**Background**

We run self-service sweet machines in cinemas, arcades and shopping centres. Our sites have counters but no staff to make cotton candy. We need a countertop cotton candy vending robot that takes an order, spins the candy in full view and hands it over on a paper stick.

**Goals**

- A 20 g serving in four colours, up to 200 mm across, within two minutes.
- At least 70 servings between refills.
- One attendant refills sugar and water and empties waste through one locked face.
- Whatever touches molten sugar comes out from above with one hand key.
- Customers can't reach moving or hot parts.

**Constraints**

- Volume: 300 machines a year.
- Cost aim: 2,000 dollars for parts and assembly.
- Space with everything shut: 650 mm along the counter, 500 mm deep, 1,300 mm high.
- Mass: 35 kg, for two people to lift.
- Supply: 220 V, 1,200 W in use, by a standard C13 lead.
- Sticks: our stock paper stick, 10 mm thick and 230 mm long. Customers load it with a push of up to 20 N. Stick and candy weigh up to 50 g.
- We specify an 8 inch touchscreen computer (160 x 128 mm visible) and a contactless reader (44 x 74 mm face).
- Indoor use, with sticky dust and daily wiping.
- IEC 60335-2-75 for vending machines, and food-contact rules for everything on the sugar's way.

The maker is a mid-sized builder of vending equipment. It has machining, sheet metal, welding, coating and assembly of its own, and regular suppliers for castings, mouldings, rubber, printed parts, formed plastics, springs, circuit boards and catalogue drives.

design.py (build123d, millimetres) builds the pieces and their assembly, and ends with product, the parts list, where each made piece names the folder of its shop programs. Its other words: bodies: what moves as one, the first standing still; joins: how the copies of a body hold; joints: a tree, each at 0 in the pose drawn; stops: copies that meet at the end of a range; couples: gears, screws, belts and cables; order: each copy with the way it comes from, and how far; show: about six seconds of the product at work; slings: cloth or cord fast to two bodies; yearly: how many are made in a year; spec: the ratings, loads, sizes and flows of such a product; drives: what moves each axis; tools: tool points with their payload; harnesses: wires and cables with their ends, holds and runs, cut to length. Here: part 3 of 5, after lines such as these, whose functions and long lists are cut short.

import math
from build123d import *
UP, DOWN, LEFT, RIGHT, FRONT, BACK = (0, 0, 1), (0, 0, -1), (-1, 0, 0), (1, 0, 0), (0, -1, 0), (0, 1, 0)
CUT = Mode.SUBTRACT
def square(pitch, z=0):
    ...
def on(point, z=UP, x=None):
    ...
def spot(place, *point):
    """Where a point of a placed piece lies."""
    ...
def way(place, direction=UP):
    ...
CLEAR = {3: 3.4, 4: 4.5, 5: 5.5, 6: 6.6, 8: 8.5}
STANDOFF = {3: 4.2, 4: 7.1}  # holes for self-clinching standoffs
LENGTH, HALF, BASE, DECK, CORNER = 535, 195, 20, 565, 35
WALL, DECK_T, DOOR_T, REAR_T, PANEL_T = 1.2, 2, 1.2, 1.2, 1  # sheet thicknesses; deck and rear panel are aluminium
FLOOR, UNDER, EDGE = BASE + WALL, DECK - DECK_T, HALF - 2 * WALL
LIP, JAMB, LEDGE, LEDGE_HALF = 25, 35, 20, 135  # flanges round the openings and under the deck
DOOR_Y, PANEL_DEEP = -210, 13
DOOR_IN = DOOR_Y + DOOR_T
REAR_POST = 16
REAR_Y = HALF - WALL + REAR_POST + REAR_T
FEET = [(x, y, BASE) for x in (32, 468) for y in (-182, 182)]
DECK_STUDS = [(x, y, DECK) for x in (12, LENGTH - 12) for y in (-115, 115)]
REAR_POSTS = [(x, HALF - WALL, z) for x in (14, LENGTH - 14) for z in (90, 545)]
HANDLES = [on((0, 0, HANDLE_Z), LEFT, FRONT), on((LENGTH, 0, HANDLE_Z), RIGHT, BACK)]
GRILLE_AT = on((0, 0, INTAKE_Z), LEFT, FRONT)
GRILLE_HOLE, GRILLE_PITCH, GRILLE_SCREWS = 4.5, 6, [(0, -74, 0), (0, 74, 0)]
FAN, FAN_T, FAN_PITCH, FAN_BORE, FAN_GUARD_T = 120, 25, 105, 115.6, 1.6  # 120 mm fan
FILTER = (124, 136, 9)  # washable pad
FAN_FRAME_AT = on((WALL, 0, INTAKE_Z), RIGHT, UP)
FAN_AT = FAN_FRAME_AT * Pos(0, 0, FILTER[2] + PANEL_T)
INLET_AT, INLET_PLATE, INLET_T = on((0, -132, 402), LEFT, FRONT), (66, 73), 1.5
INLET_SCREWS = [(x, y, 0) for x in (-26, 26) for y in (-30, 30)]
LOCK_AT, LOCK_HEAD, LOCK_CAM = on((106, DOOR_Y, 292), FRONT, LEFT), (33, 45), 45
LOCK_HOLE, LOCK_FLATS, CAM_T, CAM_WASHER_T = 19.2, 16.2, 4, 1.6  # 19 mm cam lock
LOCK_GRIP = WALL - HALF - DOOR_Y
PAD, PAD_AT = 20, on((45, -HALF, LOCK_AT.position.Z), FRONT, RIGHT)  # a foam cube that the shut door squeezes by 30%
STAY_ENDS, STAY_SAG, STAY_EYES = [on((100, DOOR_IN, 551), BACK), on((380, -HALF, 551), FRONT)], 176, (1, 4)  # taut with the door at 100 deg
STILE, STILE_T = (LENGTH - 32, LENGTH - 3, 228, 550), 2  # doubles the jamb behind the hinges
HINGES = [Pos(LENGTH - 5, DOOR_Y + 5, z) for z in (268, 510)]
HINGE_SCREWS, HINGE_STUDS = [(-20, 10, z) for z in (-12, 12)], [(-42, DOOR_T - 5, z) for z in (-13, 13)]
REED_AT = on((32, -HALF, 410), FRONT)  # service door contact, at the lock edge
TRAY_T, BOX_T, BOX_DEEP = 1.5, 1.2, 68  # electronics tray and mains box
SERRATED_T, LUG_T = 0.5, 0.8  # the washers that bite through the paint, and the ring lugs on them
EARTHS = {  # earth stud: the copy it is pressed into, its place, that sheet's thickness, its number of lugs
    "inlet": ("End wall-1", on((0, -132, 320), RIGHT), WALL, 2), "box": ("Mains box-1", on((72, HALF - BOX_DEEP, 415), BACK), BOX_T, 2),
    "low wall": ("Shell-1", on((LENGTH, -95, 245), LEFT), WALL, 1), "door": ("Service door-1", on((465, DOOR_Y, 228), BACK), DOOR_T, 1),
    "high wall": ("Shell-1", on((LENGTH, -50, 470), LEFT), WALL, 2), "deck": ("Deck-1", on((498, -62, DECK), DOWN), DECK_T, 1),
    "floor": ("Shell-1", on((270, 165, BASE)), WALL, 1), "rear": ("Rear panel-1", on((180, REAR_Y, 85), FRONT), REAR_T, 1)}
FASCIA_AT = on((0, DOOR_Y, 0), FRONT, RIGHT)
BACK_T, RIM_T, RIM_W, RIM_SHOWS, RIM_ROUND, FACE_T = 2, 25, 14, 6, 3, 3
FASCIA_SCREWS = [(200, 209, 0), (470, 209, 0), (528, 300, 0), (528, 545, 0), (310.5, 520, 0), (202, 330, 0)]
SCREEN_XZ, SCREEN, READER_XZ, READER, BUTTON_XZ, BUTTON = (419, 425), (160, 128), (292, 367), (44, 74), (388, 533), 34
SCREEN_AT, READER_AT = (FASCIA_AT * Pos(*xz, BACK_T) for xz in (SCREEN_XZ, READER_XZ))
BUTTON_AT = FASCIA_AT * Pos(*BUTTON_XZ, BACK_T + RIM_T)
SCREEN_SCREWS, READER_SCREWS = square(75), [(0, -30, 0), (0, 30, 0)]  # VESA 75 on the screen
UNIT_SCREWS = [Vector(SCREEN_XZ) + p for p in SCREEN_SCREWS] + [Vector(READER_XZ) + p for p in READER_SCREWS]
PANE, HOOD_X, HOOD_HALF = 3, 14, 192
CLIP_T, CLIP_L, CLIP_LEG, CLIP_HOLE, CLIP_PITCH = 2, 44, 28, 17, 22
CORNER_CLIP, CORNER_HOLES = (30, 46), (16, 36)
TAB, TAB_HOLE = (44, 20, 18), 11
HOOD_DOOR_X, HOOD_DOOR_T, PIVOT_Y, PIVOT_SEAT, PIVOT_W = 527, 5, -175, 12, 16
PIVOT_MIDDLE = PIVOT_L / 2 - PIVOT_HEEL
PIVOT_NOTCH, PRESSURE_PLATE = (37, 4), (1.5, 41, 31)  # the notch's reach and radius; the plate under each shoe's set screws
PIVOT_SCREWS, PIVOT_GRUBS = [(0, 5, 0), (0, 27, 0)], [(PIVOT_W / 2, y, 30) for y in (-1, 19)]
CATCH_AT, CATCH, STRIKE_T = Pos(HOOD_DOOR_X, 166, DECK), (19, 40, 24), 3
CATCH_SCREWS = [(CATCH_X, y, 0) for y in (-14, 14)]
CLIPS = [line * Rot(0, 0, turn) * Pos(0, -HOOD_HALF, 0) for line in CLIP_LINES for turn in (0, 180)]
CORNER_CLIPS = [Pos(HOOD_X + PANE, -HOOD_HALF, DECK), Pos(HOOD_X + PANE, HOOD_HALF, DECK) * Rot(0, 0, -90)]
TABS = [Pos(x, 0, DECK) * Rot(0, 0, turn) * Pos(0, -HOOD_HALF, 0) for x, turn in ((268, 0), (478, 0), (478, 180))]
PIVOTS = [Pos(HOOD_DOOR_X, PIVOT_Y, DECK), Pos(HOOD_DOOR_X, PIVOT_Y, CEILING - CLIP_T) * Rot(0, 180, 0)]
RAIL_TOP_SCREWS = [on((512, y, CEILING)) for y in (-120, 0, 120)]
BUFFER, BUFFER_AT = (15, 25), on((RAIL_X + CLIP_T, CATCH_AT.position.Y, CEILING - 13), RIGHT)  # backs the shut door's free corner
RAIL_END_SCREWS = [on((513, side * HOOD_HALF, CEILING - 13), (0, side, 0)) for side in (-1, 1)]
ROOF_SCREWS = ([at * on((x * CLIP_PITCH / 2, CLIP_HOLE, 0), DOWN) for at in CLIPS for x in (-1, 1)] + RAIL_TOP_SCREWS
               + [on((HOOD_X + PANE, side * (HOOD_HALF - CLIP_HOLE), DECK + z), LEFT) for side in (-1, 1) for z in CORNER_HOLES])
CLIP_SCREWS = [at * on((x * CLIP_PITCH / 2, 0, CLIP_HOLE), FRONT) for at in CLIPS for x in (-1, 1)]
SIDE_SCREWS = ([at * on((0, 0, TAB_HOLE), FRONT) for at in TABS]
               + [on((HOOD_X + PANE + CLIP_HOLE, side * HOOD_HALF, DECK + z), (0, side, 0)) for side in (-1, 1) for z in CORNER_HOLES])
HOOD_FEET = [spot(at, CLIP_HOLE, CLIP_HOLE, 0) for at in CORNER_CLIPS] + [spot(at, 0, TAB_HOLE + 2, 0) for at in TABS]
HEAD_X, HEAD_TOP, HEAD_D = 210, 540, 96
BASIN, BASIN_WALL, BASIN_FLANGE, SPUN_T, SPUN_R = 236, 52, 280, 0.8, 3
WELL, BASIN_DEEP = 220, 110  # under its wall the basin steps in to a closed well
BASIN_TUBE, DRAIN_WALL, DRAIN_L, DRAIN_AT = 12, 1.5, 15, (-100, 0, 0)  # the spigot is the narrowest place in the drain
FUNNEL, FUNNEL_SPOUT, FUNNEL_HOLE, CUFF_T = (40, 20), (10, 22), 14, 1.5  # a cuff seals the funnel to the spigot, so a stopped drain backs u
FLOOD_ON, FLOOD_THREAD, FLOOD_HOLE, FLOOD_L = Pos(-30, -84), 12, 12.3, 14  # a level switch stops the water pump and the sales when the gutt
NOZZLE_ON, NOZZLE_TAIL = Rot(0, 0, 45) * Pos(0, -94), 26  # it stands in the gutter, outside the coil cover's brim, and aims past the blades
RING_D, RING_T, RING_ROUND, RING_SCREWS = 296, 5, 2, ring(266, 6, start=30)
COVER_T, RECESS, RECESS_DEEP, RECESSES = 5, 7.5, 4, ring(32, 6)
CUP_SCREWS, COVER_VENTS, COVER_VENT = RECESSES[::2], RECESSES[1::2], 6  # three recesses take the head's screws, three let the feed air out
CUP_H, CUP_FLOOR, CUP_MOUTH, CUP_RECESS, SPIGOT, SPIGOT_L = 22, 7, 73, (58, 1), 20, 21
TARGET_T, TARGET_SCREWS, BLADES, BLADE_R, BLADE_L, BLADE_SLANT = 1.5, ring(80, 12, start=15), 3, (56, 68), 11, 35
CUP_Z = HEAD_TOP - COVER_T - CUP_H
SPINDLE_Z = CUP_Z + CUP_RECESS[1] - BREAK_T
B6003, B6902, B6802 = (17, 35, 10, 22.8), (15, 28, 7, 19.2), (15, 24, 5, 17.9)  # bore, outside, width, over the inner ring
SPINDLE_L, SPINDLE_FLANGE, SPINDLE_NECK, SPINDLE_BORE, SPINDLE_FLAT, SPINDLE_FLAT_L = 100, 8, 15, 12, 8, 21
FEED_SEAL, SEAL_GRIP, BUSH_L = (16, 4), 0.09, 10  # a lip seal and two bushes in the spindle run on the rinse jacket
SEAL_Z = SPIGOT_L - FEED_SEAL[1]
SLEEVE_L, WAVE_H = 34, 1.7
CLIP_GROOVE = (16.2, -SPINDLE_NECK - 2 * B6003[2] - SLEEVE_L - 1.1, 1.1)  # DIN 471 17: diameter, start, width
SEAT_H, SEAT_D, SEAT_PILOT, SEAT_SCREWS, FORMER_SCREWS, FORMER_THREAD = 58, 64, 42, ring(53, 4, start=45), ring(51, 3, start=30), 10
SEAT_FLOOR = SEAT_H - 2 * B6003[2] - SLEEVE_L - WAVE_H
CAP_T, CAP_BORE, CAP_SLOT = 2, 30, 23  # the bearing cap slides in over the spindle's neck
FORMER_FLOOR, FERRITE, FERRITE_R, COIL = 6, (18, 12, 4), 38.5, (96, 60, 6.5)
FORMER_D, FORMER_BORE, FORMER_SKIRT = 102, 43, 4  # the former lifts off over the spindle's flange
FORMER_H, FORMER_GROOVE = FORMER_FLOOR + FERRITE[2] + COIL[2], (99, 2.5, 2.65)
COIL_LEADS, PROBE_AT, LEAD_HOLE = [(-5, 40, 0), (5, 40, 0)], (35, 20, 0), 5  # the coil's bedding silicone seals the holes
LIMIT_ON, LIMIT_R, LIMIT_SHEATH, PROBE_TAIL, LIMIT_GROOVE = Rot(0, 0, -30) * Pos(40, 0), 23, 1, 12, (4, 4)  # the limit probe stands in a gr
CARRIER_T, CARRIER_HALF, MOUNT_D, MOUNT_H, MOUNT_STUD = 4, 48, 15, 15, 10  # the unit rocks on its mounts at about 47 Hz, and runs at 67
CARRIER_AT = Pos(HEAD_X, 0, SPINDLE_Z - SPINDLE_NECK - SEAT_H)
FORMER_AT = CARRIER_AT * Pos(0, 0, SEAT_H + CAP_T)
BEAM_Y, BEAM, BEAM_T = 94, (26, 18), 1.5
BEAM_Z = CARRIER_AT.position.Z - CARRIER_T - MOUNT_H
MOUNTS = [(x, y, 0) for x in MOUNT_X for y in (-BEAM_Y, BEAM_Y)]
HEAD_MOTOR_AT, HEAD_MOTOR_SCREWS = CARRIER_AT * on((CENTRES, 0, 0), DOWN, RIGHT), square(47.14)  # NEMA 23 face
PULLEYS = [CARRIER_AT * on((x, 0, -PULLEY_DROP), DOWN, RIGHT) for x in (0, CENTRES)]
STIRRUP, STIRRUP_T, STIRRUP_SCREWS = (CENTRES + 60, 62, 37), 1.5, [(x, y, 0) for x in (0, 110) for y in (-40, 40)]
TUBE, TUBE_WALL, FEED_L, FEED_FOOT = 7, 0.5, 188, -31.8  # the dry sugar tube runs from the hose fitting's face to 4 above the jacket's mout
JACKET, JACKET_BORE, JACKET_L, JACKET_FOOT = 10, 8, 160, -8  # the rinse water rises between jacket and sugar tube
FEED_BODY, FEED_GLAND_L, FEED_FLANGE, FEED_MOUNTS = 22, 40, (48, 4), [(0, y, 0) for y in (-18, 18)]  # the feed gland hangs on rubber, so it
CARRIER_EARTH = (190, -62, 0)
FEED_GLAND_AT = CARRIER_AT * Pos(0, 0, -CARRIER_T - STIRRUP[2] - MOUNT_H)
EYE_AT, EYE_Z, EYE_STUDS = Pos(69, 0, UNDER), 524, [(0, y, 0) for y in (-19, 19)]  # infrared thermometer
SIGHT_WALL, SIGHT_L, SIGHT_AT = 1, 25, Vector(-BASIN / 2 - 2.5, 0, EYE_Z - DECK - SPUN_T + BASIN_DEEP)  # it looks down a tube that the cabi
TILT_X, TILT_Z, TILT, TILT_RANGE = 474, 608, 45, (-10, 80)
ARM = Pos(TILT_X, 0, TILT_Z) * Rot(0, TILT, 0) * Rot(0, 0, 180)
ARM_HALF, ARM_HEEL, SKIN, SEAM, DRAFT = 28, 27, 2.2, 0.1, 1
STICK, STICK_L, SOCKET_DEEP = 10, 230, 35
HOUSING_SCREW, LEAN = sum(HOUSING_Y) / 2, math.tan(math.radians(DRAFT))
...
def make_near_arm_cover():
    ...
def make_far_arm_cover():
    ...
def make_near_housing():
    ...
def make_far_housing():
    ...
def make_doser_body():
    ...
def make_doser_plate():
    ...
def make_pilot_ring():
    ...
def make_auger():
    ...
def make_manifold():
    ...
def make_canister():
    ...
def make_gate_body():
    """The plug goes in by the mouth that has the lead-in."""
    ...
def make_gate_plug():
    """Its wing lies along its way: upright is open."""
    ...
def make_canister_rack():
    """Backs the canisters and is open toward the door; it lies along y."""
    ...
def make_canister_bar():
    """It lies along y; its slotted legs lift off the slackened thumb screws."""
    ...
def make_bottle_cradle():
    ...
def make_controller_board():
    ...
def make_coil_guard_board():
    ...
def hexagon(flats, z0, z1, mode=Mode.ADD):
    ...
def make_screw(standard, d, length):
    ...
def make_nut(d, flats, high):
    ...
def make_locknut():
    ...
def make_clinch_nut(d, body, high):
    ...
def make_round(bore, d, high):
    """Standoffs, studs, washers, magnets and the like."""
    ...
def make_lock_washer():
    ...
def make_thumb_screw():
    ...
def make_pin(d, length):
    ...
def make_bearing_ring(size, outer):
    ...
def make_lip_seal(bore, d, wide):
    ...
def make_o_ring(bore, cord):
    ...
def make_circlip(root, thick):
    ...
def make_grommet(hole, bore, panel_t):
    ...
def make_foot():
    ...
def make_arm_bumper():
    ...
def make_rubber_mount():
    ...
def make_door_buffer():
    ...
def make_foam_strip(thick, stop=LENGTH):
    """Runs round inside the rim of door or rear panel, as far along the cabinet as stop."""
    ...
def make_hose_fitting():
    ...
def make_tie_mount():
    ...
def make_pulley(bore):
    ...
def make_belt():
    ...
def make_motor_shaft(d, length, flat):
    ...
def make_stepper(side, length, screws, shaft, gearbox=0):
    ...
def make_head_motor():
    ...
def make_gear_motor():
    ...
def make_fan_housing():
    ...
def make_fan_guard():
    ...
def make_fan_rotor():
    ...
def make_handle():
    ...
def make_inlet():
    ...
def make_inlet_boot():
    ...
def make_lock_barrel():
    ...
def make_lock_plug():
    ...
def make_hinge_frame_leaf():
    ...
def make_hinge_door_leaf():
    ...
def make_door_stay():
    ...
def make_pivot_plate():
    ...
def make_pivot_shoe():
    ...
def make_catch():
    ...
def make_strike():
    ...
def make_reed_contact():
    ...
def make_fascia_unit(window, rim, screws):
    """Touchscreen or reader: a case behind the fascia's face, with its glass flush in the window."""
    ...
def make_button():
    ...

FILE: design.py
def make_stick_sensor():
    with BuildPart() as sensor:
        pad(26, 28, -SENSOR_DEEP - 8, -SENSOR_DEEP, 2, (0, 10))
        disc(5, -SENSOR_DEEP, -0.3)
        rods(3, lifted(SENSOR_SCREWS, -SENSOR_DEEP), DOWN, 7, CUT)
    return sensor.part


def make_home_sensor():
    with BuildPart() as sensor:
        block(-17, 0, -9.5, 13, 0, 6.5)
        block(-6.5, 6.5, -9.5, 13, 0, 23)
        pad(13, 9, 7, 23, mode=CUT)
        block(-5.1, 5.1, 7.8, 13, 7.9, 14.1, CUT)  # JST XH 3
        rods(3, HOME_SCREWS, UP, 6.5, CUT)
    return sensor.part


def make_thermometer():
    with BuildPart() as eye:
        pad(20, 50, -2, 0, 3)
        pad(26, 20, EYE_Z - UNDER - 11, 0, 2)
        rods(11, [(0, 0, EYE_Z - UNDER)], RIGHT, 18)
        holes(CLEAR[4], EYE_STUDS)
    return eye.part


def make_coil():
    outer, inner, high = COIL
    with BuildPart() as coil:
        turned([(outer, 0), (outer, high, 1.5)], [(inner, 0), (inner, high, 1.5)])
        for d in range(inner + 8, outer, 8):
            groove(d - 0.5, high - 1, 1, d + 0.5)
        rods(3.6, COIL_LEADS, DOWN, FERRITE[2] + FORMER_FLOOR + FORMER_SKIRT + 1)
        rods(3, [PROBE_AT], DOWN, FERRITE[2] + FORMER_FLOOR + PROBE_TAIL)
    return coil.part


def make_limit_probe():
    """Its pot sits in the former's floor; its sheath runs in under the coil, between two ferrites, and stands up into the cup's groove."""
    x, low, tip = LIMIT_R - LIMIT_ON.position.length, FORMER_FLOOR + LIMIT_SHEATH, CUP_Z + LIMIT_GROOVE[1] - 1 - FORMER_AT.position.Z
    with BuildPart() as probe:
        with BuildLine(Plane.XZ):
            FilletPolyline((0, 0), (0, low), (x, low), (x, tip), radius=3 * LIMIT_SHEATH)
        with BuildSketch():
            Circle(LIMIT_SHEATH / 2)
        sweep()
        disc(LEAD_HOLE - 0.1, -PROBE_TAIL, 3)
    return probe.part


def make_slab(length, width, high):
    with BuildPart() as slab:
        pad(length, width, 0, high)
    return slab.part


def make_funnel():
    (d, high), (spout, drop) = FUNNEL, FUNNEL_SPOUT
    with BuildPart() as funnel:
        turned([(spout + 0.6, -drop), (spout + 0.6, 2), (d, high - 6), (d, high)], [(spout - 0.4, -drop), (spout - 0.4, 2.3), (d - 1, high - 5.7), (d - 1, high)])
    return funnel.part


def make_funnel_cuff():
    """Stretched over the funnel's rim; the spigot pushes into its lip as the basin goes in."""
    d, lip, t = FUNNEL[0] - 0.5, BASIN_TUBE - 0.5, CUFF_T
    with BuildPart() as cuff:
        turned([(d + 2 * t, -6), (d + 2 * t, t, t)], [(d, -6), (d, 0), (lip + 8, 0), (lip + 8, t)])
        turned([(lip + 2 * t, -6), (lip + 2 * t, -3), (lip + 8, 0), (lip + 8, t)], [(lip, -6), (lip, -2.5), (lip + 6, t)])
    return cuff.part


def make_gutter_switch():
    with BuildPart() as switch:
        turned([(FLOOD_THREAD, -FLOOD_L), (FLOOD_THREAD, 0), (18, 0), (18, 3.5), (10, 3.5), (10, 5), (0, 10)])
        pad(8.2, 4.9, -FLOOD_L, 5 - FLOOD_L, mode=CUT)  # JST PH 3
    return switch.part


def make_canister_cap():
    with BuildPart() as cap:
        turned([(NECK + 4, -9), (NECK + 4, LID_T, LID_T)])
        turned([(NECK + 2, -9), (NECK + 0.4, -6.8), (NECK + 0.4, -5.8), (NECK + 2, -4.8), (NECK + 2, 0)], mode=CUT)
    return cap.part


def stem_outline(bore, play=0):
    """The stem of a quick coupling, with the groove that its latch drops into."""
    d, length = bore + 2 * STEM_WALL + play, STEM_L
    return [(d, 0), (d, 3 + play), (d - 1, 3 + play), (d - 1, 5 - play), (d, 5 - play), (d, length - 2), (d - 1.5, length)]


def make_bottle(dip, bore):
    """dip: how far its tube reaches down from the cap."""
    (side, high), top = BOTTLE, BOTTLE[1] + BOTTLE_CAP
    with BuildPart() as bottle:
        pad(side, side, 0, high, 14)
        fillet(bottle.edges().filter_by(Plane.XY), 8)
        disc(46, high, top)
        disc(62, 0, 4, CUT)
        pad(side - 3, side - 3, 6, high - 6, 13, mode=CUT)
        disc(40, high - 6, top - 2, CUT)
        disc(bore + 2, top - dip, top)
        turned([(d, top + z) for d, z in stem_outline(bore)])
        disc(bore, top - dip, top + STEM_L, CUT)
        holes(2, [(-15, 0, top)])  # vent
        pad(10, 9, top, top + FLOAT_PLUG[2], at=FLOAT_PLUG[:2])
        pad(7.9, 6.9, top + 1.8, top + FLOAT_PLUG[2], at=FLOAT_PLUG[:2], mode=CUT)  # JST SM 2
    return bottle.part


def make_coupling(bore, tail):
    body = bore + 11
    with BuildPart() as coupling:
        turned([(body, 0), (body, 18), (tail, 22), (tail, COUPLING_L)])
        pad(10, 4, 1, 9, at=(0, -body / 2 - 0.5))  # thumb latch
        turned(stem_outline(bore, 0.1), mode=CUT)
        disc(tail - 1.5, 0, COUPLING_L, CUT)
    return coupling.part


def make_rinse_valve():
    with BuildPart() as valve:
        pad(70, 22, 0, 2, 4)
        pad(28, 22, 0, 29, 2)
        pad(42, 22, 29, 43, 3)
        rods(5, RINSE_TAILS.values(), DOWN, 9)
        rods(3, RINSE_TAILS.values(), DOWN, 15, CUT)
        holes(CLEAR[4], RINSE_SCREWS)
    return valve.part


def make_blower():
    with BuildPart() as blower:
        pad(86, 66, 0, 2, 4)
        pad(58, 56, 0, 68, 6, (0, -25))
        rods(42, [(0, 0, 30)], BACK, 62)
        rods(7, [(0, -53, 30)], FRONT, 10)
        rods(5, [(0, -63, 30)], BACK, 20, CUT)
        holes(CLEAR[4], BLOWER_SCREWS)
    return blower.part


def make_pump(ports):
    with BuildPart() as pump:
        pad(36, 96, 0, 2, 4)
        disc(31, 0, 44)
        pad(40, 40, 44, 64, 8)
        rods(5, [(0, y, 64) for y in ports], UP, 9)
        rods(3, [(0, y, 58) for y in ports], UP, 15, CUT)
        holes(CLEAR[4], PUMP_SCREWS)
    return pump.part


def make_atomiser():
    with BuildPart() as atomiser:
        pad(40, 96, 0, 2, 4)
        pad(64, 60, 0, 60, 8)
        rods(7, [(0, -16, 60)], UP, 12)
        pad(56, 52, 18, 54, 5, mode=CUT)
        rods(6, lifted([ATOMISER_FLOAT], 54), DOWN, 30)  # the float switch closes with 20 mm of water over the disc
        rods(18, lifted([ATOMISER_FLOAT], 42), DOWN, 14)
        rods(5, [(0, -16, 50), (-18, 12, 50), (18, 12, 50)], UP, 22, CUT)
        holes(CLEAR[4], PUMP_SCREWS)
    return atomiser.part


def make_check_valve():
    with BuildPart() as valve:
        turned([(5, -5), (5, 0), (11, 0), (11, 28)])
        hexagon(12, 0, 6)
        disc(2.5, -5, 28, CUT)
    return valve.part


def sockets(rows, face=Location()):
    """Shrouded headers on a face of a unit."""
    for kind, x, y, mouth in rows:
        long, wide, deep = PLUGS[kind]
        for rim, depth, mode in ((2, 8, Mode.ADD), (0.4, deep, CUT)):
            with BuildSketch(Plane(face * Pos(x, y, mouth))) as outline:
                Rectangle(long + rim, wide + rim)
            extrude(outline.sketch, -depth, mode=mode)


def make_power_supply():
    with BuildPart() as supply:
        pad(115, 215, 0, 30)
        for k in range(-4, 5):  # three plus, three minus, earth, N, L
            pad(8.6, 17, TERMINAL_AT[1], 30, at=(TERMINAL_PITCH * k, TERMINAL_AT[0]), mode=CUT)
        rods(5, [at.position + Vector(0, 30, 30) for at in GridLocations(12, 12, 8, 8).locations], DOWN, 1, CUT)
        with Locations((0, -68)):
            for d in (24, 38, 52):
                groove(d, 29, 1, d + 8)
        rods(4, SUPPLY_SCREWS, UP, 4.5, CUT)  # screws may enter by 4 mm
    return supply.part


def make_mains_filter():
    with BuildPart() as can:
        pad(78, 30, 0, 2, 4)
        pad(50, 64, 0, 30, 4)
        for x, side in ((-7, 1), (7, 1), (-7, -1), (7, -1)):
            pad(6.3, 8, 17.6, 18.4, at=(x, side * 36))
        holes(CLEAR[4], EARS["filter"])
    return can.part


def make_generator():
    with BuildPart() as generator:
        pad(110, 166, 0, 2, 4)
        pad(110, 140, 0, 46, 3)
        for x in range(-48, 49, 8):
            pad(5, 105, 28, 46, at=(x, -18), mode=CUT)
        sockets(GENERATOR_SOCKETS, GENERATOR_END)
        holes(CLEAR[4], EARS["generator"])
    return generator.part


def make_head_driver():
    with BuildPart() as driver:
        pad(114, 60, 0, 2, 4)
        pad(92, 60, 0, 24, 2)
        sockets(HEAD_DRIVER_SOCKETS)
        holes(CLEAR[4], EARS["head driver"])
    return driver.part


def make_step_driver():
    with BuildPart() as driver:
        pad(98, 24, 0, 2, 3)
        pad(76, 24, 0, 36, 1.5)
        sockets(STEP_DRIVER_SOCKETS)
        holes(CLEAR[4], EARS["step driver"])
    return driver.part


# Where the small parts sit
def seats(places, points=((0, 0, 0),), z=UP, lift=0):
    """A place at each point of each placed piece, with its axis along z and raised by lift."""
    return [at * on(Vector(p) + Vector(z) * lift, z) for at in (places if isinstance(places, list) else [places]) for p in points]


HERE = Location()
CHEEKS = [ARM * on((0, y, 0), FRONT, RIGHT) for y in (CHEEK_Y + CHEEK_T, -CHEEK_Y)]
RING_AT = Pos(HEAD_X, 0, DECK + SPUN_T)
SPINDLE_AT = Pos(HEAD_X, 0, SPINDLE_Z) * Rot(0, 0, 180)
BASIN_AT, CUP_AT = RING_AT * Pos(0, 0, -BASIN_DEEP), SPINDLE_AT * Pos(0, 0, CUP_Z - SPINDLE_Z)
NOZZLE_AT, FLOOD_AT, FUNNEL_AT = BASIN_AT * NOZZLE_ON * Pos(0, 0, -NOZZLE_TAIL), BASIN_AT * FLOOD_ON, CARRIER_AT * Pos(DRAIN_AT)
HEAD_BEARINGS = seats(SPINDLE_AT, [(0, 0, -SPINDLE_NECK - B6003[2] - k * (SLEEVE_L + B6003[2])) for k in range(2)])
TWIRL_BEARINGS = seats(TWIRL_AT, [(0, 0, NOSE_SEAT), (0, 0, NOSE_END - 2 * B6802[2])])
TILT_BEARINGS = seats(TRUNNIONS, lift=TRUNNION_SEAT - B6902[2])
GEAR_MOTORS = [at * Pos(0, 0, -DOSER_PLATE_T) for at in DOSERS]
CONTROLLER_AT, GUARD_AT = TRAY_AT * CONTROLLER_ON * Pos(0, 0, BOARD_POST - TRAY_T), BOX_AT * GUARD_ON * Pos(0, 0, BOARD_POST - BOX_T)
TIE_H = 3.4
TIES = {  # name: the copy it sticks to, its place with x along the bundle, the bundle's diameter
    **{name: ("End wall-1", on((WALL, y, z), RIGHT, run), d) for name, y, z, run, d in (
        ("mains 0", -165, 320, UP, 5.7), ("mains 1", -65, 265, BACK, 7.4), ("mains 2", 75, 265, BACK, 7.4), ("mains 3", 145, 365, UP, 7.4))},
    **{name: ("Shell-1", on((LENGTH - WALL, y, z), LEFT, run), d) for name, y, z, run, d in (
        ("door 3", -115, 310, BACK, 6), ("door 4", 10, 310, BACK, 6.5), ("door 5", 115, 285, (0, 1, -1), 6.5), ("contact 5", -75, 345, (0, 3, -1), 3.8),
        ("level 1", -55, 275, (0, 1, -1), 3), ("level 2", 0, 170, (0, 1, -2), 3), ("level 3", 55, 80, (0, 1, -1), 3))},
    **{name: ("Shell-1", on((x, y, FLOOR), UP, run), d) for name, x, y, run, d in (
        ("dosers 1", 220, -2, RIGHT, 4), ("dosers 2", 282, 0, RIGHT, 5), ("dosers 3", 322, 45, BACK, 6.5), ("wet 0", 225, 130, RIGHT, 4),
        ("wet 1", 320, 130, RIGHT, 5), ("wet 3", 425, 150, BACK, 6), ("blower tie", 125, 145, RIGHT, 3), ("level 4", 470, 100, RIGHT, 3))},
    **{name: ("Electronics tray-1", on((x, HALF, z), FRONT, run), d) for name, x, z, run, d in (
        ("rail 2", 318, 388, RIGHT, 7), ("head signals", 350, 362, UP, 5), ("step signals", 420, 345, UP, 6),
        ("eye 4", 389, 430, UP, 3), ("arm 4", 488, 350, (1, 0, 3), 4.5), ("wet 2", 425, 148, UP, 6))},
    **{name: ("Mains box-1", BOX_AT * on((x, y, 0), UP, LEFT), d) for name, x, y, d in (("feed", 37, 87, 5.2), ("rail 1", -33, 67, 7))},
    **{name: ("Service door-1", on((x, DOOR_IN, z), BACK, run), d) for name, x, z, run, d in (("door 0", 455, 485, (1, 0, -2), 3), ("door 1", 365, 440, (1, 0, 1), 3), ("door 2", 470, 388, UP, 6))},
    **{name: ("Deck-1", on((x, y, UNDER), DOWN, run), d) for name, x, y, run, d in (
        ("eye 1", 100, 140, (1, 1, 0), 3), ("eye 2", 225, 160, RIGHT, 3), ("eye 3", 345, 165, RIGHT, 3), ("tilt 1", TILT_X, -85, BACK, 4.4),
        ("tilt 2", TILT_X, 25, BACK, 4.4), ("arm 2", TILT_X, 152, BACK, 5))},
    **{f"fan {k}": ("Head rail-2", on((x, BEAM_Y - BEAM[0] / 2, BEAM_Z - 11), FRONT, RIGHT), 3.2) for k, x in ((1, 85), (2, 190), (3, 290))},
    "arm 3": ("Shell-1", on((510, HALF - WALL, 445), FRONT, UP), 4.5),
    **{f"contact {k}": ("Head rail-1", on((x, -BEAM_Y - BEAM[0] / 2, BEAM_Z - 11), FRONT, RIGHT), 3.8) for k, x in enumerate((110, 230, 350, 470), 1)},
    "coil": ("Head rail-2", on((295, BEAM_Y, BEAM_Z), UP, (1, 2, 0)), 8),
    "probe": ("Head rail-2", on((330, BEAM_Y, BEAM_Z), UP, BACK), 3),
    "probe 0": ("Carrier-1", CARRIER_AT * on((68, 26, 0), UP, (1, 1, 0)), 3.6),
    "sugar hose": ("Canister rack-1", RACK_AT * on((RACK[0] / 2, 25, 100), RIGHT, (0, 1, 1)), 8),
    "arm 1": ("Twirl motor-1", TWIRL_AT * on((0, -9, -34), DOWN, BACK), 3.6),
}

SCREWS = {f"{name} M{d}x{length}": (standard, d, length) for name, standard, sizes in (
    ("Button screw", "ISO7380", [(3, 6), (3, 8), (4, 5), (4, 6), (4, 8), (4, 12), (5, 12)]),
    ("Cap screw", "ISO4762", [(3, 6), (3, 16), (3, 18), (4, 10), (4, 30), (4, 40), (4, 50)]),
    ("Countersunk screw", "ISO10642", [(3, 6)]),
    ("Set screw", "ISO4026", [(3, 5), (4, 4), (4, 5), (5, 5)]),
    ("Ring screw", "ISO10642", [(4, 12)]),
    ("Grille screw", "ISO7380", [(3, 4)])) for d, length in sizes}

HOOD_NUTS = {  # the clinch nuts of each clip
    **{f"Hood clip-{k}": [seat for x in (-CLIP_PITCH / 2, CLIP_PITCH / 2) for seat in seats(at, [(x, CLIP_HOLE, 0)], UP, CLIP_T) + seats(at, [(x, 0, CLIP_HOLE)], BACK, CLIP_T)]
       for k, at in enumerate(CLIPS, 1)},
    **{f"Corner clip-{k}": [seat for z in CORNER_HOLES for seat in seats(at, [(CLIP_HOLE, 0, z)], BACK, CLIP_T) + seats(at, [(0, CLIP_HOLE, z)], RIGHT, CLIP_T)]
       for k, at in enumerate(CORNER_CLIPS, 1)},
    **{f"Deck tab-{k}": seats(at, [(0, 0, TAB_HOLE)], BACK, CLIP_T) for k, at in enumerate(TABS + HOUSING_TABS, 1)},
    "Hood rail-1": seats(RAIL_TOP_SCREWS + RAIL_END_SCREWS, z=DOWN, lift=CLIP_T)}

# Set screws, the cam's screw and the screws of arm and head unit go in with food-grade threadlocker; those that touch acrylic or ABS have a nylon patch.
# The target's screws, under the cup, take a threadlocker for 300 C. The head's three screws come out for cleaning, and hold by their stretch.
# set: piece, places, and for pressed or glued parts the copy that holds them
SETS = {
    "floor nuts": ("Clinch nut M4", seats(HERE, sum(FLOOR_NUTS.values(), []), DOWN, WALL), "Shell-1"),
    "left tray nuts": ("Clinch nut M4", seats(TRAY_AT, TRAY_SCREWS[:2], lift=WALL), "End wall-1"),
    "right tray nuts": ("Clinch nut M4", seats(TRAY_AT, TRAY_SCREWS[2:], lift=WALL), "Shell-1"),
    "fan nuts": ("Clinch nut M4", seats(FAN_AT, square(FAN_PITCH), DOWN, PANEL_T), "Fan frame-1"),
    "deck nuts": ("Clinch nut M4", seats(RING_AT, RING_SCREWS, DOWN, SPUN_T + DECK_T) + seats(HERE, HOOD_FEET + HOUSING_FEET, DOWN, DECK_T), "Deck-1"),
    "unit nuts": ("Clinch nut M4", seats(TRAY_AT, TRAY_NUTS, DOWN, TRAY_T), "Electronics tray-1"),
    "box nuts": ("Clinch nut M4", seats(BOX_AT, BOX_NUTS + SUPPLY_NUTS + BOX_SCREWS, DOWN, BOX_T), "Mains box-1"),
    "rack nuts": ("Clinch nut M4", seats([RACK_AT * at for at in BAR_SCREWS], z=DOWN, lift=PANEL_T), "Canister rack-1"),
    "wall nuts": ("Clinch nut M3", seats(GRILLE_AT, GRILLE_SCREWS, DOWN, WALL) + seats(INLET_AT, INLET_SCREWS, DOWN, WALL), "End wall-1"),
    "left posts": ("Standoff M4x16", seats(HERE, REAR_POSTS[:2], BACK), "End wall-1"),
    "right posts": ("Standoff M4x16", seats(HERE, REAR_POSTS[2:], BACK), "Shell-1"),
    "controller posts": ("Standoff M3x8", seats(TRAY_AT, CONTROLLER_POSTS, lift=-TRAY_T), "Electronics tray-1"),
    "guard posts": ("Standoff M3x8", seats(BOX_AT, GUARD_POSTS, lift=-BOX_T), "Mains box-1"),
    "box studs": ("Tray stud", seats(BOX_AT, BOX_STUDS, DOWN, -TRAY_T), "Electronics tray-1"),
    **{f"{copy} nuts": ("Stainless clinch nut", places, copy) for copy, places in HOOD_NUTS.items()},
    **{f"{name} earth stud": ("Clinch stud", [at], host) for name, (host, at, *_) in EARTHS.items()},
    "door studs": ("Clinch stud", seats(STAY_ENDS[0], lift=-DOOR_T) + seats(HINGES, HINGE_STUDS, BACK, -DOOR_T), "Service door-1"),
    "deck studs": ("Clinch stud", seats(HERE, DECK_STUDS, DOWN) + seats(EYE_AT, EYE_STUDS, DOWN, -DECK_T), "Deck-1"),
    **{f"{name} earth washer": ("Earth lock washer", seats(at, lift=sheet)) for name, (_, at, sheet, _) in EARTHS.items()},
    **{f"{name} earth nut": ("Nut M4", seats(at, lift=sheet + SERRATED_T + lugs * LUG_T)) for name, (_, at, sheet, lugs) in EARTHS.items()},
    "carrier earth washer": ("Earth lock washer", seats(CARRIER_AT, [CARRIER_EARTH])),
    "hinge nuts": ("Nyloc nut M4", seats(HINGES, HINGE_STUDS, BACK, 2)),
    "stay locknut": ("Nyloc nut M4", seats(STAY_ENDS[0], lift=STAY_EYES[0])),
    "thermometer nuts": ("Nyloc nut M4", seats(EYE_AT, EYE_STUDS, DOWN, 2)),
    "ledge nuts": ("Nyloc nut M4", seats(HERE, DECK_STUDS, DOWN, DECK_T + WALL)),
    "feet": ("Foot", seats(HERE, FEET)),
    "foot nuts": ("Nut M8", seats(HERE, FEET, lift=WALL)),
    "fan screws": ("Cap screw M4x30", seats(FAN_AT, square(FAN_PITCH, FAN_T + FAN_GUARD_T))),
    "grille screws": ("Grille screw M3x4", seats(GRILLE_AT, GRILLE_SCREWS, lift=PANEL_T)),
    "inlet screws": ("Button screw M3x6", seats(INLET_AT, INLET_SCREWS, lift=INLET_T)),
    "rear screws": ("Button screw M4x8", seats(HERE, REAR_POSTS, BACK, REAR_POST + REAR_T)),
    # door
    "hinge screws": ("Button screw M4x8", seats(HINGES, HINGE_SCREWS, BACK, WALL + STILE_T)),
    "stay screw": ("Button screw M4x6", seats(STAY_ENDS[1], z=DOWN, lift=DECK_T)),
    "cam screw": ("Button screw M4x12", seats(LOCK_AT, z=DOWN, lift=LOCK_GRIP + CAM_T + CAM_WASHER_T)),
    "cam washer": ("Cam washer", seats(LOCK_AT, z=DOWN, lift=LOCK_GRIP + CAM_T)),
    "fascia screws": ("Button screw M4x12", seats(FASCIA_AT, FASCIA_SCREWS, DOWN, DOOR_T)),
    "screen screws": ("Button screw M4x8", seats(FASCIA_AT, UNIT_SCREWS, DOWN, DOOR_T)),
    # sugar and water
    "gear motor screws": ("Countersunk screw M3x6", seats(DOSERS, GEAR_SCREWS)),
    "auger grubs": ("Set screw M4x5", seats(DOSERS, [(0, 7.5, AUGER_GRUB)], BACK)),
    "doser plate screws": ("Button screw M4x12", seats(GEAR_MOTORS, DOSER_PLATE_SCREWS, DOWN)),
    "doser seals": ("O-ring 10x1.5", seats(MANIFOLD_AT, [(x, -OUTLET_Z, MANIFOLD[2] - SEAL_SEAT[1] / 2) for x in DOSER_X])),
    "spout seals": ("O-ring 29.5x2.5", seats(DOSERS, [(0, DOSER_TOP, INLET_Z)], BACK, -SPOUT_GROOVE[1] - SPOUT_GROOVE[2] / 2)),
    "auger seals": ("O-ring 13.5x1.5", seats(DOSERS, z=DOWN, lift=-AUGER_SEAL[1] - AUGER_SEAL[2] / 2)),
    "doser screws": ("Cap screw M4x50", seats(DOSERS, DOSER_SCREWS, BACK)),
    "gate seals": ("O-ring 17x1.5", seats(COCKS, [(0, 0, start + wide / 2) for _, start, wide in COCK_GROOVES[::-1]], DOWN)),
    "bar screws": ("Thumb screw", seats([RACK_AT * at for at in BAR_SCREWS], lift=BAR_T)),
    "manifold fittings": ("Hose fitting", [MANIFOLD_AT * port for port in PORTS]),
    "manifold screws": ("Cap screw M4x30", seats(HERE, FLOOR_NUTS["manifold"], lift=MANIFOLD[2])),
    "rack screws": ("Button screw M4x6", seats(HERE, FLOOR_NUTS["rack"], lift=PANEL_T)),
    "cradle screws": ("Button screw M4x6", seats(HERE, FLOOR_NUTS["cradles"], lift=PANEL_T)),
    "pump screws": ("Button screw M4x8", seats(HERE, FLOOR_NUTS["pumps"], lift=2)),
    # head unit
    "mounts": ("Rubber mount", seats(CARRIER_AT, MOUNTS, lift=-CARRIER_T - MOUNT_H)),
    "lower mount nuts": ("Nyloc nut M4", seats(CARRIER_AT, MOUNTS, DOWN, CARRIER_T + MOUNT_H + BEAM_T)),
    "upper mount nuts": ("Nyloc nut M4", seats(CARRIER_AT, MOUNTS)),
    "seat screws": ("Button screw M4x12", seats(CARRIER_AT, SEAT_SCREWS, DOWN, CARRIER_T)),
    "former screws": ("Cap screw M3x16", seats(FORMER_AT, FORMER_SCREWS, lift=FORMER_FLOOR)),
    "ferrites": ("Ferrite bar", [FORMER_AT * Pos(0, 0, FORMER_FLOOR) * at for at in PolarLocations(FERRITE_R, 6).locations], "Coil former-1"),
    "former seal": ("O-ring 98x2", seats(FORMER_AT, lift=FORMER_GROOVE[1] + FORMER_GROOVE[2] / 2)),
    "feed bushes": ("Feed bush", seats(SPINDLE_AT, lift=SEAL_Z - BUSH_L - 1) + seats(SPINDLE_AT, z=DOWN, lift=SPINDLE_L - BUSH_L), "Spindle-1"),
    "cup screws": ("Cap screw M4x40", seats(CUP_AT, CUP_SCREWS, lift=CUP_H + COVER_T - RECESS_DEEP)),
    "target screws": ("Button screw M3x8", seats(CUP_AT, TARGET_SCREWS, DOWN, TARGET_T)),
    "head motor screws": ("Cap screw M4x10", seats(HEAD_MOTOR_AT, HEAD_MOTOR_SCREWS, lift=CARRIER_T)),
    "spindle grub": ("Set screw M4x5", seats(PULLEYS[0], [(0, SPINDLE_FLAT + 5, 3.75)], BACK)),
    "motor grub": ("Set screw M4x5", seats(PULLEYS[1], [(0, 8.5, 3.75)], BACK)),
    "gland mounts": ("Rubber mount", seats(FEED_GLAND_AT, FEED_MOUNTS)),
    "lower gland nuts": ("Nyloc nut M4", seats(FEED_GLAND_AT, FEED_MOUNTS, DOWN, FEED_FLANGE[1])),
    "upper gland nuts": ("Nyloc nut M4", seats(FEED_GLAND_AT, FEED_MOUNTS, lift=MOUNT_H + STIRRUP_T)),
    "gland fitting": ("Hose fitting", seats(FEED_GLAND_AT, z=DOWN, lift=FEED_GLAND_L)),
    "feed bracket screws": ("Button screw M4x6", seats(CARRIER_AT, STIRRUP_SCREWS, DOWN, CARRIER_T + STIRRUP_T)),
    "carrier earth screw": ("Button screw M4x6", seats(CARRIER_AT, [CARRIER_EARTH], lift=SERRATED_T + LUG_T)),
    "ring screws": ("Ring screw M4x12", seats(RING_AT, RING_SCREWS, lift=RING_T - 0.07)),
    # arm
    "grip rings": ("O-ring 9.5x1.5", seats(TWIRL_AT, [(0, 0, start + wide / 2) for _, start, wide in GRIP_GROOVES])),
    "twirl motor screws": ("Cap screw M3x18", seats(TWIRL_AT, NEMA14, lift=NOSE_FLANGE)),
    "socket grub": ("Set screw M3x5", seats(TWIRL_AT, [(0, 7, SOCKET_GRUB)], BACK)),
    "cheek dowels": ("Dowel", seats(CHEEKS[0], CHEEK_DOWELS, DOWN, -DOWEL[1]) + seats(CHEEKS[1], CHEEK_DOWELS, lift=CHEEK_T - DOWEL[1]), "Motor plate-1"),
    "cheek screws": ("Button screw M3x8", seats(CHEEKS[0], CHEEK_SCREWS, DOWN) + seats(CHEEKS[1], CHEEK_SCREWS, lift=CHEEK_T)),
    "stub screws": ("Cap screw M3x6", seats(STUBS, STUB_SCREWS, lift=3)),
    "sensor screws": ("Button screw M3x8", seats(ARM * SENSOR_ON, SENSOR_SCREWS)),
    "cover screws": ("Button screw M3x6", seats(CHEEKS[0], COVER_SCREWS, DOWN, 3) + seats(CHEEKS[1], COVER_SCREWS, lift=6)),
    "tilt motor screws": ("Cap screw M3x16", seats(TRUNNIONS[0], NEMA17, DOWN, -6)),
    "stub grub": ("Set screw M5x5", seats(STUBS[0], [(0, 8.5, STUB_GRUB)], BACK)),
    "disc grub": ("Set screw M3x5", seats(DISC_AT, [(0, STUB_FLATS / 2 + 5, DISC_T / 2)], BACK)),
    "stop pin": ("Stop pin", seats(TRUNNIONS[1], [STOP_HOLE], lift=STOP_SLEEVE[1] - STOP_PIN[1]), "Trunnion bracket-2"),
    "stop sleeve": ("Stop sleeve", seats(TRUNNIONS[1], [STOP_HOLE]), "Stop pin-1"),
    "trunnion screws": ("Button screw M5x12", seats(TRUNNIONS, TRUNNION_FEET, FRONT, DECK_T)),
    "housing foot screws": ("Button screw M4x8", seats(HERE, HOUSING_FEET, lift=CLIP_T)),
    "housing screws": ("Button screw M4x8", seats(HOUSING_TABS, [(0, 0, TAB_HOLE)], FRONT, SKIN + 9 * LEAN)),
    "deck unit screws": ("Button screw M3x8", seats(HOME_AT, HOME_SCREWS, DOWN, DECK_T) + seats(CATCH_AT, CATCH_SCREWS, DOWN, DECK_T)),
    "lower pivot screws": ("Button screw M3x6", seats(PIVOTS[0], PIVOT_SCREWS, DOWN, DECK_T)),
    "grommets": ("Deck grommet", seats(HERE, GROMMETS)),
    # electronics
    "supply screws": ("Button screw M4x5", seats(SUPPLY_AT, SUPPLY_SCREWS, DOWN, SUPPLY_PLATE[2])),
    "supply plate screws": ("Button screw M4x6", seats(SUPPLY_AT, EARS["supply"])),
    "mains unit screws": ("Button screw M4x8", seats(BOX_AT, BOX_NUTS, lift=2)),
    "unit screws": ("Button screw M4x8", seats(TRAY_AT, TRAY_NUTS, lift=2)),
    "controller screws": ("Button screw M3x6", seats(CONTROLLER_AT, CONTROLLER_HOLES, lift=BOARD_T)),
    "guard screws": ("Button screw M3x6", seats(GUARD_AT, GUARD_HOLES, lift=BOARD_T)),
    "tray screws": ("Button screw M4x6", seats(TRAY_AT, TRAY_SCREWS, DOWN, TRAY_T)),
    "box locknuts": ("Nyloc nut M4", seats(BOX_AT, BOX_STUDS, DOWN, BOX_T)),
    "box cover screws": ("Button screw M4x8", seats(BOX_AT, BOX_SCREWS, lift=TRAY_T + PANEL_T)),
    "box grommets": ("Box grommet", [BOX_AT * at for at in BOX_GROMMETS.values()]),
    # hood
    "hood foot screws": ("Button screw M4x8", seats(HERE, HOOD_FEET, lift=CLIP_T)),
    "lower pivot grubs": ("Set screw M4x4", seats(PIVOTS[0], PIVOT_GRUBS, RIGHT)),
    "upper pivot grubs": ("Set screw M4x4", seats(PIVOTS[1], PIVOT_GRUBS, RIGHT)),
    "upper pivot screws": ("Button screw M3x6", seats(PIVOTS[1], PIVOT_SCREWS, DOWN, CLIP_T)),
    "buffer nut": ("Nyloc nut M4", seats(BUFFER_AT, z=DOWN, lift=CLIP_T)),
    # the panes are only nipped, on nylon washers
    "side pads": ("Nylon washer", seats(SIDE_SCREWS + CLIP_SCREWS + RAIL_END_SCREWS, lift=PANE)),
    "side screws": ("Button screw M4x8", seats(SIDE_SCREWS + CLIP_SCREWS + RAIL_END_SCREWS, lift=PANE + 0.8)),
    "roof pads": ("Nylon washer", seats(ROOF_SCREWS, lift=PANE)),
    "roof screws": ("Button screw M4x8", seats(ROOF_SCREWS, lift=PANE + 0.8)),
    **{name: ("Tie mount", [at], host) for name, (host, at, _) in TIES.items()},
}


def placed(piece, shape=None):
    shape = make_screw(*SCREWS[piece]) if shape is None else shape
    return [at * shape for kind, places, *_ in SETS.values() if kind == piece for at in places]


def each(places, shape):
    return [at * shape for at in places]


def copies(*sets):
    """The names of the copies in these sets."""
    count, names = {}, {}
    for key, (piece, places, *_) in SETS.items():
        first = count.get(piece, 0)
        count[piece] = first + len(places)
        names[key] = [f"{piece}-{first + k + 1}" for k in range(len(places))]
    return [name for key in sets for name in names[key]]


if __name__ == "__main__":
    assembly = Compound(children=[
        HERE * make_shell(),  # Shell-1
        *each([on((LENGTH - CORNER, y, BASE + CORNER), FRONT, RIGHT) for y in (-EDGE, HALF - WALL)], make_corner_gusset()),  # Corner gusset
        HERE * make_hinge_stile(),  # Hinge stile-1
        HERE * make_end_wall(),  # End wall-1
        PAD_AT * make_slab(PAD, PAD, 0.3 - HALF - DOOR_IN),  # Door pad-1
        HERE * make_door_stay(),  # Door stay-1
        *each([Pos(0, y, BEAM_Z) for y in (-BEAM_Y, BEAM_Y)], make_head_rail()),  # Head rail
        FAN_FRAME_AT * make_fan_frame(),  # Fan frame-1
        FAN_FRAME_AT * make_slab(FILTER[1], FILTER[0], FILTER[2] - 2),  # Air filter-1
        FAN_AT * Pos(0, 0, FAN_T) * Rot(0, 180, 0) * make_fan_housing(),  # Fan-1
        FAN_AT * Pos(0, 0, FAN_T) * Rot(0, 180, 0) * make_fan_rotor(),  # Fan rotor-1
        FAN_AT * Pos(0, 0, FAN_T) * make_fan_guard(),  # Fan guard-1
        GRILLE_AT * make_grille(),  # Grille-1
        INLET_AT * make_inlet_plate(),  # Inlet plate-1
        INLET_AT * Pos(0, 0, INLET_T) * make_inlet(),  # Mains inlet-1
        INLET_AT * make_inlet_boot(),  # Inlet boot-1
        *each(HANDLES, make_handle()),  # Handle
        HERE * make_deck(),  # Deck-1
        HERE * make_rear_panel(),  # Rear panel-1
        HERE * make_service_door(),  # Service door-1
        Pos(0, -HALF, 0) * make_foam_strip(-HALF - DOOR_IN, LENGTH - JAMB),  # Door seal-1
        Pos(0, REAR_Y - REAR_T, 0) * make_foam_strip(REAR_Y - REAR_T - HALF),  # Rear seal-1
        Pos(LENGTH - CORNER, DOOR_Y, BASE + CORNER) * make_corner_strip(),  # Corner strip-1
        Pos(LENGTH - CORNER, REAR_Y - PANEL_DEEP, BASE + CORNER) * make_rear_strip(),  # Rear strip-1
        *each(HINGES, make_hinge_frame_leaf()),  # Hinge frame leaf
        *each(HINGES, make_hinge_door_leaf()),  # Hinge door leaf
        LOCK_AT * make_lock_barrel(),  # Lock barrel-1
        LOCK_AT * make_lock_plug(),  # Lock plug-1
        LOCK_AT * Pos(0, 0, -DOOR_T - 3) * make_nut(19, 22, 3),  # Lock nut-1
        LOCK_AT * Pos(0, 0, -LOCK_GRIP) * make_lock_cam(),  # Lock cam-1
        REED_AT * make_reed_contact(),  # Door contact-1
        REED_AT * Pos(0, 0, -WALL - 4) * make_nut(8, 13, 4),  # Contact nut-1
        REED_AT * Pos(0, 0, -HALF - DOOR_IN - 3) * make_round(0, 10, 3),  # Door magnet-1
        FASCIA_AT * make_fascia_back(),  # Fascia back-1
        FASCIA_AT * Pos(0, 0, BACK_T) * make_fascia_rim(),  # Fascia rim-1
        FASCIA_AT * Pos(0, 0, BACK_T + RIM_T - FACE_T) * make_fascia_face(),  # Fascia face-1
        SCREEN_AT * make_fascia_unit(SCREEN, 8, SCREEN_SCREWS),  # Touchscreen-1
        READER_AT * make_fascia_unit(READER, 3, READER_SCREWS),  # Card reader-1
        BUTTON_AT * make_button(),  # Start button-1
        BUTTON_AT * Pos(0, 0, -FACE_T - 4) * make_nut(30, 34, 4),  # Button nut-1
        HERE * make_hood_roof(),  # Hood roof-1
        *each([Pos(0, -HOOD_HALF, 0), Pos(0, HOOD_HALF + PANE, 0)], make_hood_side()),  # Hood side

        Pos(HOOD_DOOR_X, 0, 0) * make_hood_door(),  # Hood door-1
        HERE * make_hood_rail(),  # Hood rail-1
        *each(CLIPS, make_hood_clip()),  # Hood clip
        *each(CORNER_CLIPS, make_corner_clip()),  # Corner clip
        *each(TABS + HOUSING_TABS, make_deck_tab()),  # Deck tab
        *each(PIVOTS, make_pivot_plate()),  # Pivot plate
        *each(PIVOTS, make_pivot_shoe()),  # Pivot shoe
        *each([at * Pos((HOOD_DOOR_T + PRESSURE_PLATE[0]) / 2, PIVOT_MIDDLE, PIVOT_SEAT) for at in PIVOTS], make_slab(*PRESSURE_PLATE)),  # Pressure plate
        BUFFER_AT * make_door_buffer(),  # Door buffer-1
        CATCH_AT * make_catch(),  # Hood catch-1
        CATCH_AT * make_strike(),  # Strike-1
        BASIN_AT * make_basin(),  # Basin-1
        BASIN_AT * make_gutter_hoop(),  # Gutter hoop-1
        BASIN_AT * on(DRAIN_AT, DOWN) * make_drain_spigot(),  # Drain spigot-1
        BASIN_AT * on(SIGHT_AT, RIGHT) * make_sight_tube(),  # Sight tube-1
        NOZZLE_AT * make_mist_nozzle(),  # Mist nozzle-1
        FLOOD_AT * make_gutter_switch(),  # Gutter switch-1
        FLOOD_AT * Pos(0, 0, -SPUN_T - 4) * make_nut(FLOOD_THREAD, 17, 4),  # Switch nut-1
        RING_AT * make_basin_ring(),  # Basin ring-1
        CARRIER_AT * make_carrier(),  # Carrier-1
        CARRIER_AT * make_spindle_housing(),  # Spindle housing-1
        CARRIER_AT * Pos(0, 0, SEAT_FLOOR) * make_round(29, 34.6, WAVE_H),  # Wave washer-1
        SPINDLE_AT * make_spindle(),  # Spindle-1
        *each(HEAD_BEARINGS, make_bearing_ring(B6003, False)),  # Head bearing inner
        *each(HEAD_BEARINGS, make_bearing_ring(B6003, True)),  # Head bearing outer
        HEAD_BEARINGS[0] * Pos(0, 0, -SLEEVE_L) * make_bearing_sleeve(),  # Bearing sleeve-1
        HEAD_BEARINGS[1] * Pos(0, 0, -1) * make_circlip(CLIP_GROOVE[0], 1),  # Circlip-1
        SPINDLE_AT * Pos(0, 0, SEAL_Z) * make_lip_seal(JACKET, FEED_SEAL[0] + SEAL_GRIP, FEED_SEAL[1]),  # Feed seal-1
        FORMER_AT * Pos(0, 0, -CAP_T) * make_bearing_cap(),  # Bearing cap-1
        FORMER_AT * make_coil_former(),  # Coil former-1
        FORMER_AT * Pos(0, 0, FORMER_FLOOR + FERRITE[2]) * make_coil(),  # Induction coil-1
        FORMER_AT * LIMIT_ON * make_limit_probe(),  # Limit probe-1
        FORMER_AT * make_coil_cover(),  # Coil cover-1
        SPINDLE_AT * make_thermal_spacer(),  # Thermal spacer-1
        CUP_AT * Pos(0, 0, -TARGET_T) * make_bladed_target(),  # Bladed target-1
        CUP_AT * make_head_cup(),  # Head cup-1
        CUP_AT * Pos(0, 0, CUP_H) * make_head_cover(),  # Head cover-1
        HEAD_MOTOR_AT * make_head_motor(),  # Head motor-1
        HEAD_MOTOR_AT * make_motor_shaft(8, 27, 21),  # Head motor shaft-1
        PULLEYS[0] * make_pulley(B6003[0] + 0.04),  # Spindle pulley-1
        PULLEYS[1] * make_pulley(8.02),  # Motor pulley-1
        PULLEYS[0] * Pos(0, 0, 9.35) * make_belt(),  # Belt-1
        CARRIER_AT * on((0, 0, -CARRIER_T), DOWN, RIGHT) * make_feed_bracket(),  # Feed bracket-1
        FEED_GLAND_AT * make_feed_gland(),  # Feed gland-1
        FEED_GLAND_AT * Pos(0, 0, FEED_FOOT) * make_feed_tube(),  # Feed tube-1
        FEED_GLAND_AT * Pos(0, 0, JACKET_FOOT) * make_rinse_jacket(),  # Rinse jacket-1
        FUNNEL_AT * make_grommet(FUNNEL_HOLE, FUNNEL_SPOUT[0], CARRIER_T),  # Funnel grommet-1
        FUNNEL_AT * make_funnel(),  # Funnel-1
        FUNNEL_AT * Pos(0, 0, FUNNEL[1]) * make_funnel_cuff(),  # Funnel cuff-1
        EYE_AT * make_thermometer(),  # Head thermometer-1
        *each(TRUNNIONS, make_trunnion_bracket()),  # Trunnion bracket
        *each(TILT_BEARINGS, make_bearing_ring(B6902, False)),  # Tilt bearing inner
        *each(TILT_BEARINGS, make_bearing_ring(B6902, True)),  # Tilt bearing outer
        *each(seats(TRUNNIONS, z=DOWN, lift=-5), make_lip_seal(STUB_NECK, B6902[1], 5)),  # Tilt seal
        TILT_MOTOR_AT * make_stepper(42.3, 40, NEMA17, 8, gearbox=38),  # Tilt motor-1
        STUBS[0] * Pos(0, 0, TRUNNION_Y + TRUNNION[1] - CHEEK_Y - CHEEK_T) * Rot(0, 180, 0) * make_motor_shaft(8, 25, 16),  # Tilt motor shaft-1
        STUBS[0] * make_drive_stub(),  # Drive stub-1
        STUBS[1] * make_idle_stub(),  # Idle stub-1
        DISC_AT * make_index_disc(),  # Index disc-1
        HOME_AT * make_home_sensor(),  # Home sensor-1
        on(BUMPER_AT, DOWN) * make_arm_bumper(),  # Arm bumper-1
        *each(CHEEKS, make_arm_cheek()),  # Arm cheek
        TWIRL_AT * make_motor_plate(),  # Motor plate-1
        TWIRL_AT * make_stepper(35.2, 34, NEMA14, 5),  # Twirl motor-1
        TWIRL_AT * make_motor_shaft(5, 24, 15),  # Twirl motor shaft-1
        TWIRL_AT * make_twirl_nose(),  # Twirl nose-1
        *each(TWIRL_BEARINGS, make_bearing_ring(B6802, False)),  # Twirl bearing inner
        *each(TWIRL_BEARINGS, make_bearing_ring(B6802, True)),  # Twirl bearing outer
        TWIRL_AT * Pos(0, 0, NOSE_END - 5) * make_lip_seal(15, B6802[1], 5),  # Twirl seal-1
        TWIRL_AT * make_stick_socket(),  # Stick socket-1
        TWIRL_AT * Pos(0, 0, SOCKET_END - SOCKET_DEEP) * make_round(6, STICK, STICK_L),  # Paper stick-1
        ARM * SENSOR_ON * make_stick_sensor(),  # Stick sensor-1
        ARM * make_near_arm_cover(),  # Near arm cover-1
        ARM * make_far_arm_cover(),  # Far arm cover-1
        Pos(TILT_X, 0, DECK) * make_near_housing(),  # Near housing-1
        Pos(TILT_X, 0, DECK) * make_far_housing(),  # Far housing-1
        MANIFOLD_AT * make_manifold(),  # Manifold-1
        *each(DOSERS, make_doser_body()),  # Doser body
        *each(DOSERS, make_doser_plate()),  # Doser plate
        *each(DOSERS, make_pilot_ring()),  # Pilot ring
        *each(DOSERS, make_auger()),  # Auger
        *each(GEAR_MOTORS, make_gear_motor()),  # Doser motor
        *each(GEAR_MOTORS, make_motor_shaft(6, 21, 12)),  # Doser motor shaft
        *each([at * Rot(0, 0, -CANISTER_TURN) for at in CANISTERS], make_canister()),  # Canister
        *each(seats(CANISTERS, lift=CANISTER[2]), make_canister_cap()),  # Canister cap
        *each(GATES, make_gate_body()),  # Gate body
        *each(COCKS, make_gate_plug()),  # Gate plug
        *each([at * Pos(0, 0, COCK_CLIP[1]) for at in COCKS], make_circlip(COCK_CLIP[0], 1.2)),  # Gate circlip
        RACK_AT * Rot(0, 0, 90) * make_canister_rack(),  # Canister rack-1
        RACK_AT * Rot(0, 0, 90) * make_canister_bar(),  # Canister bar-1
        *each(CRADLES, make_bottle_cradle()),  # Bottle cradle
        CRADLES[0] * Pos(0, 0, PANEL_T) * make_bottle(178, TANK_WAY),  # Water tank-1
        CRADLES[1] * Pos(0, 0, PANEL_T) * make_bottle(15, DRAIN_WAY),  # Waste bottle-1
        BOTTLE_TOPS[0] * make_coupling(TANK_WAY, 5),  # Tank coupling-1
        BOTTLE_TOPS[1] * make_coupling(DRAIN_WAY, 11),  # Drain coupling-1
        RINSE_VALVE_AT * make_rinse_valve(),  # Rinse valve-1
        BLOWER_AT * make_blower(),  # Sugar blower-1
        WATER_PUMP_AT * make_pump((-11, 11)),  # Water pump-1
        AIR_PUMP_AT * make_pump((11,)),  # Air pump-1
        ATOMISER_AT * make_atomiser(),  # Atomiser-1
        *each(VALVES, make_check_valve()),  # Check valve
        TRAY_AT * make_electronics_tray(),  # Electronics tray-1
        BOX_AT * make_mains_box(),  # Mains box-1
        BOX_AT * Pos(0, 0, BOX_RIM + TRAY_T) * make_mains_cover(),  # Mains cover-1
        SUPPLY_AT * make_supply_plate(),  # Supply plate-1
        SUPPLY_AT * make_power_supply(),  # Power supply-1
        BOX_AT * MAINS_FILTER_ON * make_mains_filter(),  # Mains filter-1
        BOX_AT * GENERATOR_ON * make_generator(),  # Induction generator-1
        TRAY_AT * HEAD_DRIVER_ON * make_head_driver(),  # Head driver-1
        *each([TRAY_AT * at for at in STEP_DRIVERS_ON], make_step_driver()),  # Stepper driver
        CONTROLLER_AT * make_controller_board(),  # Controller board-1
        GUARD_AT * make_coil_guard_board(),  # Coil guard board-1
        *placed("Foot", make_foot()),  # Foot
        *placed("Rubber mount", make_rubber_mount()),  # Rubber mount
        *placed("Hose fitting", make_hose_fitting()),  # Hose fitting
        *placed("Ferrite bar", make_slab(*FERRITE)),  # Ferrite bar
        *placed("Deck grommet", make_grommet(16, 12, DECK_T)),  # Deck grommet
        *placed("Box grommet", make_grommet(16, 12, BOX_T)),  # Box grommet
        *placed("Tie mount", make_tie_mount()),  # Tie mount
        *placed("O-ring 10x1.5", make_o_ring(10, 1.5)),  # O-ring 10x1.5
        *placed("O-ring 9.5x1.5", make_o_ring(9.5, 1.5)),  # O-ring 9.5x1.5
        *placed("O-ring 17x1.5", make_o_ring(17.2, 1.5)),  # O-ring 17x1.5
        *placed("O-ring 98x2", make_o_ring(98.7, 2)),  # O-ring 98x2
        *placed("O-ring 13.5x1.5", make_o_ring(13.5, 1.5)),  # O-ring 13.5x1.5
        *placed("O-ring 29.5x2.5", make_o_ring(29.5, 2.5)),  # O-ring 29.5x2.5
        *placed("Feed bush", make_round(JACKET + 0.05, SPINDLE_BORE + 0.02, BUSH_L)),  # Feed bush
        *placed("Stop pin", make_pin(*STOP_PIN)),  # Stop pin
        *placed("Dowel", make_pin(*DOWEL)),  # Dowel
        *placed("Stop sleeve", make_round(STOP_PIN[0] - 0.2, *STOP_SLEEVE)),  # Stop sleeve
        *placed("Thumb screw", make_thumb_screw()),  # Thumb screw
        *placed("Clinch nut M3", make_clinch_nut(3, 6.3, 1.5)),  # Clinch nut M3
        *placed("Clinch nut M4", make_clinch_nut(4, 7.9, 2)),  # Clinch nut M4
        *placed("Stainless clinch nut", make_clinch_nut(4, 7.9, 2)),  # Stainless clinch nut
        *placed("Clinch stud", make_round(0, 4, 10)),  # Clinch stud
        *placed("Tray stud", make_round(0, 4, 10)),  # Tray stud
        *placed("Standoff M3x8", make_round(3, STANDOFF[3], BOARD_POST)),  # Standoff M3x8
        *placed("Standoff M4x16", make_round(4, STANDOFF[4], REAR_POST)),  # Standoff M4x16
        *placed("Nut M4", make_nut(4, 7, 3.2)),  # Nut M4
        *placed("Nyloc nut M4", make_locknut()),  # Nyloc nut M4
        *placed("Nut M8", make_nut(8, 13, 6.8)),  # Nut M8
        *placed("Cam washer", make_round(4.3, 12, CAM_WASHER_T)),  # Cam washer
        *placed("Earth lock washer", make_lock_washer()),  # Earth lock washer
        *placed("Nylon washer", make_round(4.3, 9, 0.8)),  # Nylon washer
        *placed("Button screw M3x6"),  # Button screw M3x6
        *placed("Button screw M3x8"),  # Button screw M3x8
        *placed("Button screw M4x5"),  # Button screw M4x5
        *placed("Button screw M4x6"),  # Button screw M4x6
        *placed("Button screw M4x8"),  # Button screw M4x8
        *placed("Button screw M4x12"),  # Button screw M4x12
        *placed("Button screw M5x12"),  # Button screw M5x12
        *placed("Cap screw M3x6"),  # Cap screw M3x6
        *placed("Cap screw M3x16"),  # Cap screw M3x16
        *placed("Cap screw M3x18"),  # Cap screw M3x18
        *placed("Cap screw M4x10"),  # Cap screw M4x10
        *placed("Cap screw M4x30"),  # Cap screw M4x30
        *placed("Cap screw M4x40"),  # Cap screw M4x40
        *placed("Cap screw M4x50"),  # Cap screw M4x50
        *placed("Countersunk screw M3x6"),  # Countersunk screw M3x6
        *placed("Set screw M3x5"),  # Set screw M3x5
        *placed("Set screw M4x4"),  # Set screw M4x4
        *placed("Set screw M4x5"),  # Set screw M4x5
        *placed("Set screw M5x5"),  # Set screw M5x5
        *placed("Ring screw M4x12"),  # Ring screw M4x12
        *placed("Grille screw M3x4"),  # Grille screw M3x4
    ])


# Wiring
def plug(copy, kind, place, *point, out=UP):
    return {"on": copy, "by": kind, "at": spot(place, *point), "out": way(place, out), "row": way(place, RIGHT)}


def end(copy, kind, at, out, **more):
    return {"on": copy, "by": kind, "at": Vector(at), "out": Vector(out), **more}


def controller(reference):
    return {"board": "Controller board-1", "ref": reference, "keyed": "by the length of its branch, and a label"}


def guard(reference):
    return {"board": "Coil guard board-1", "ref": reference, "keyed": "by the colour of its housing"}


def terminals(*screws):
    """Fork lugs on the power supply, counted from its middle terminal."""
    at = lambda k: spot(SUPPLY_AT, -TERMINAL_PITCH * k, *TERMINAL_AT)
    return end("Power supply-1", "fork M4", at(sum(screws) / len(screws)), UP, row=BACK, pins={str(n): at(k) for n, k in enumerate(screws, 1)})
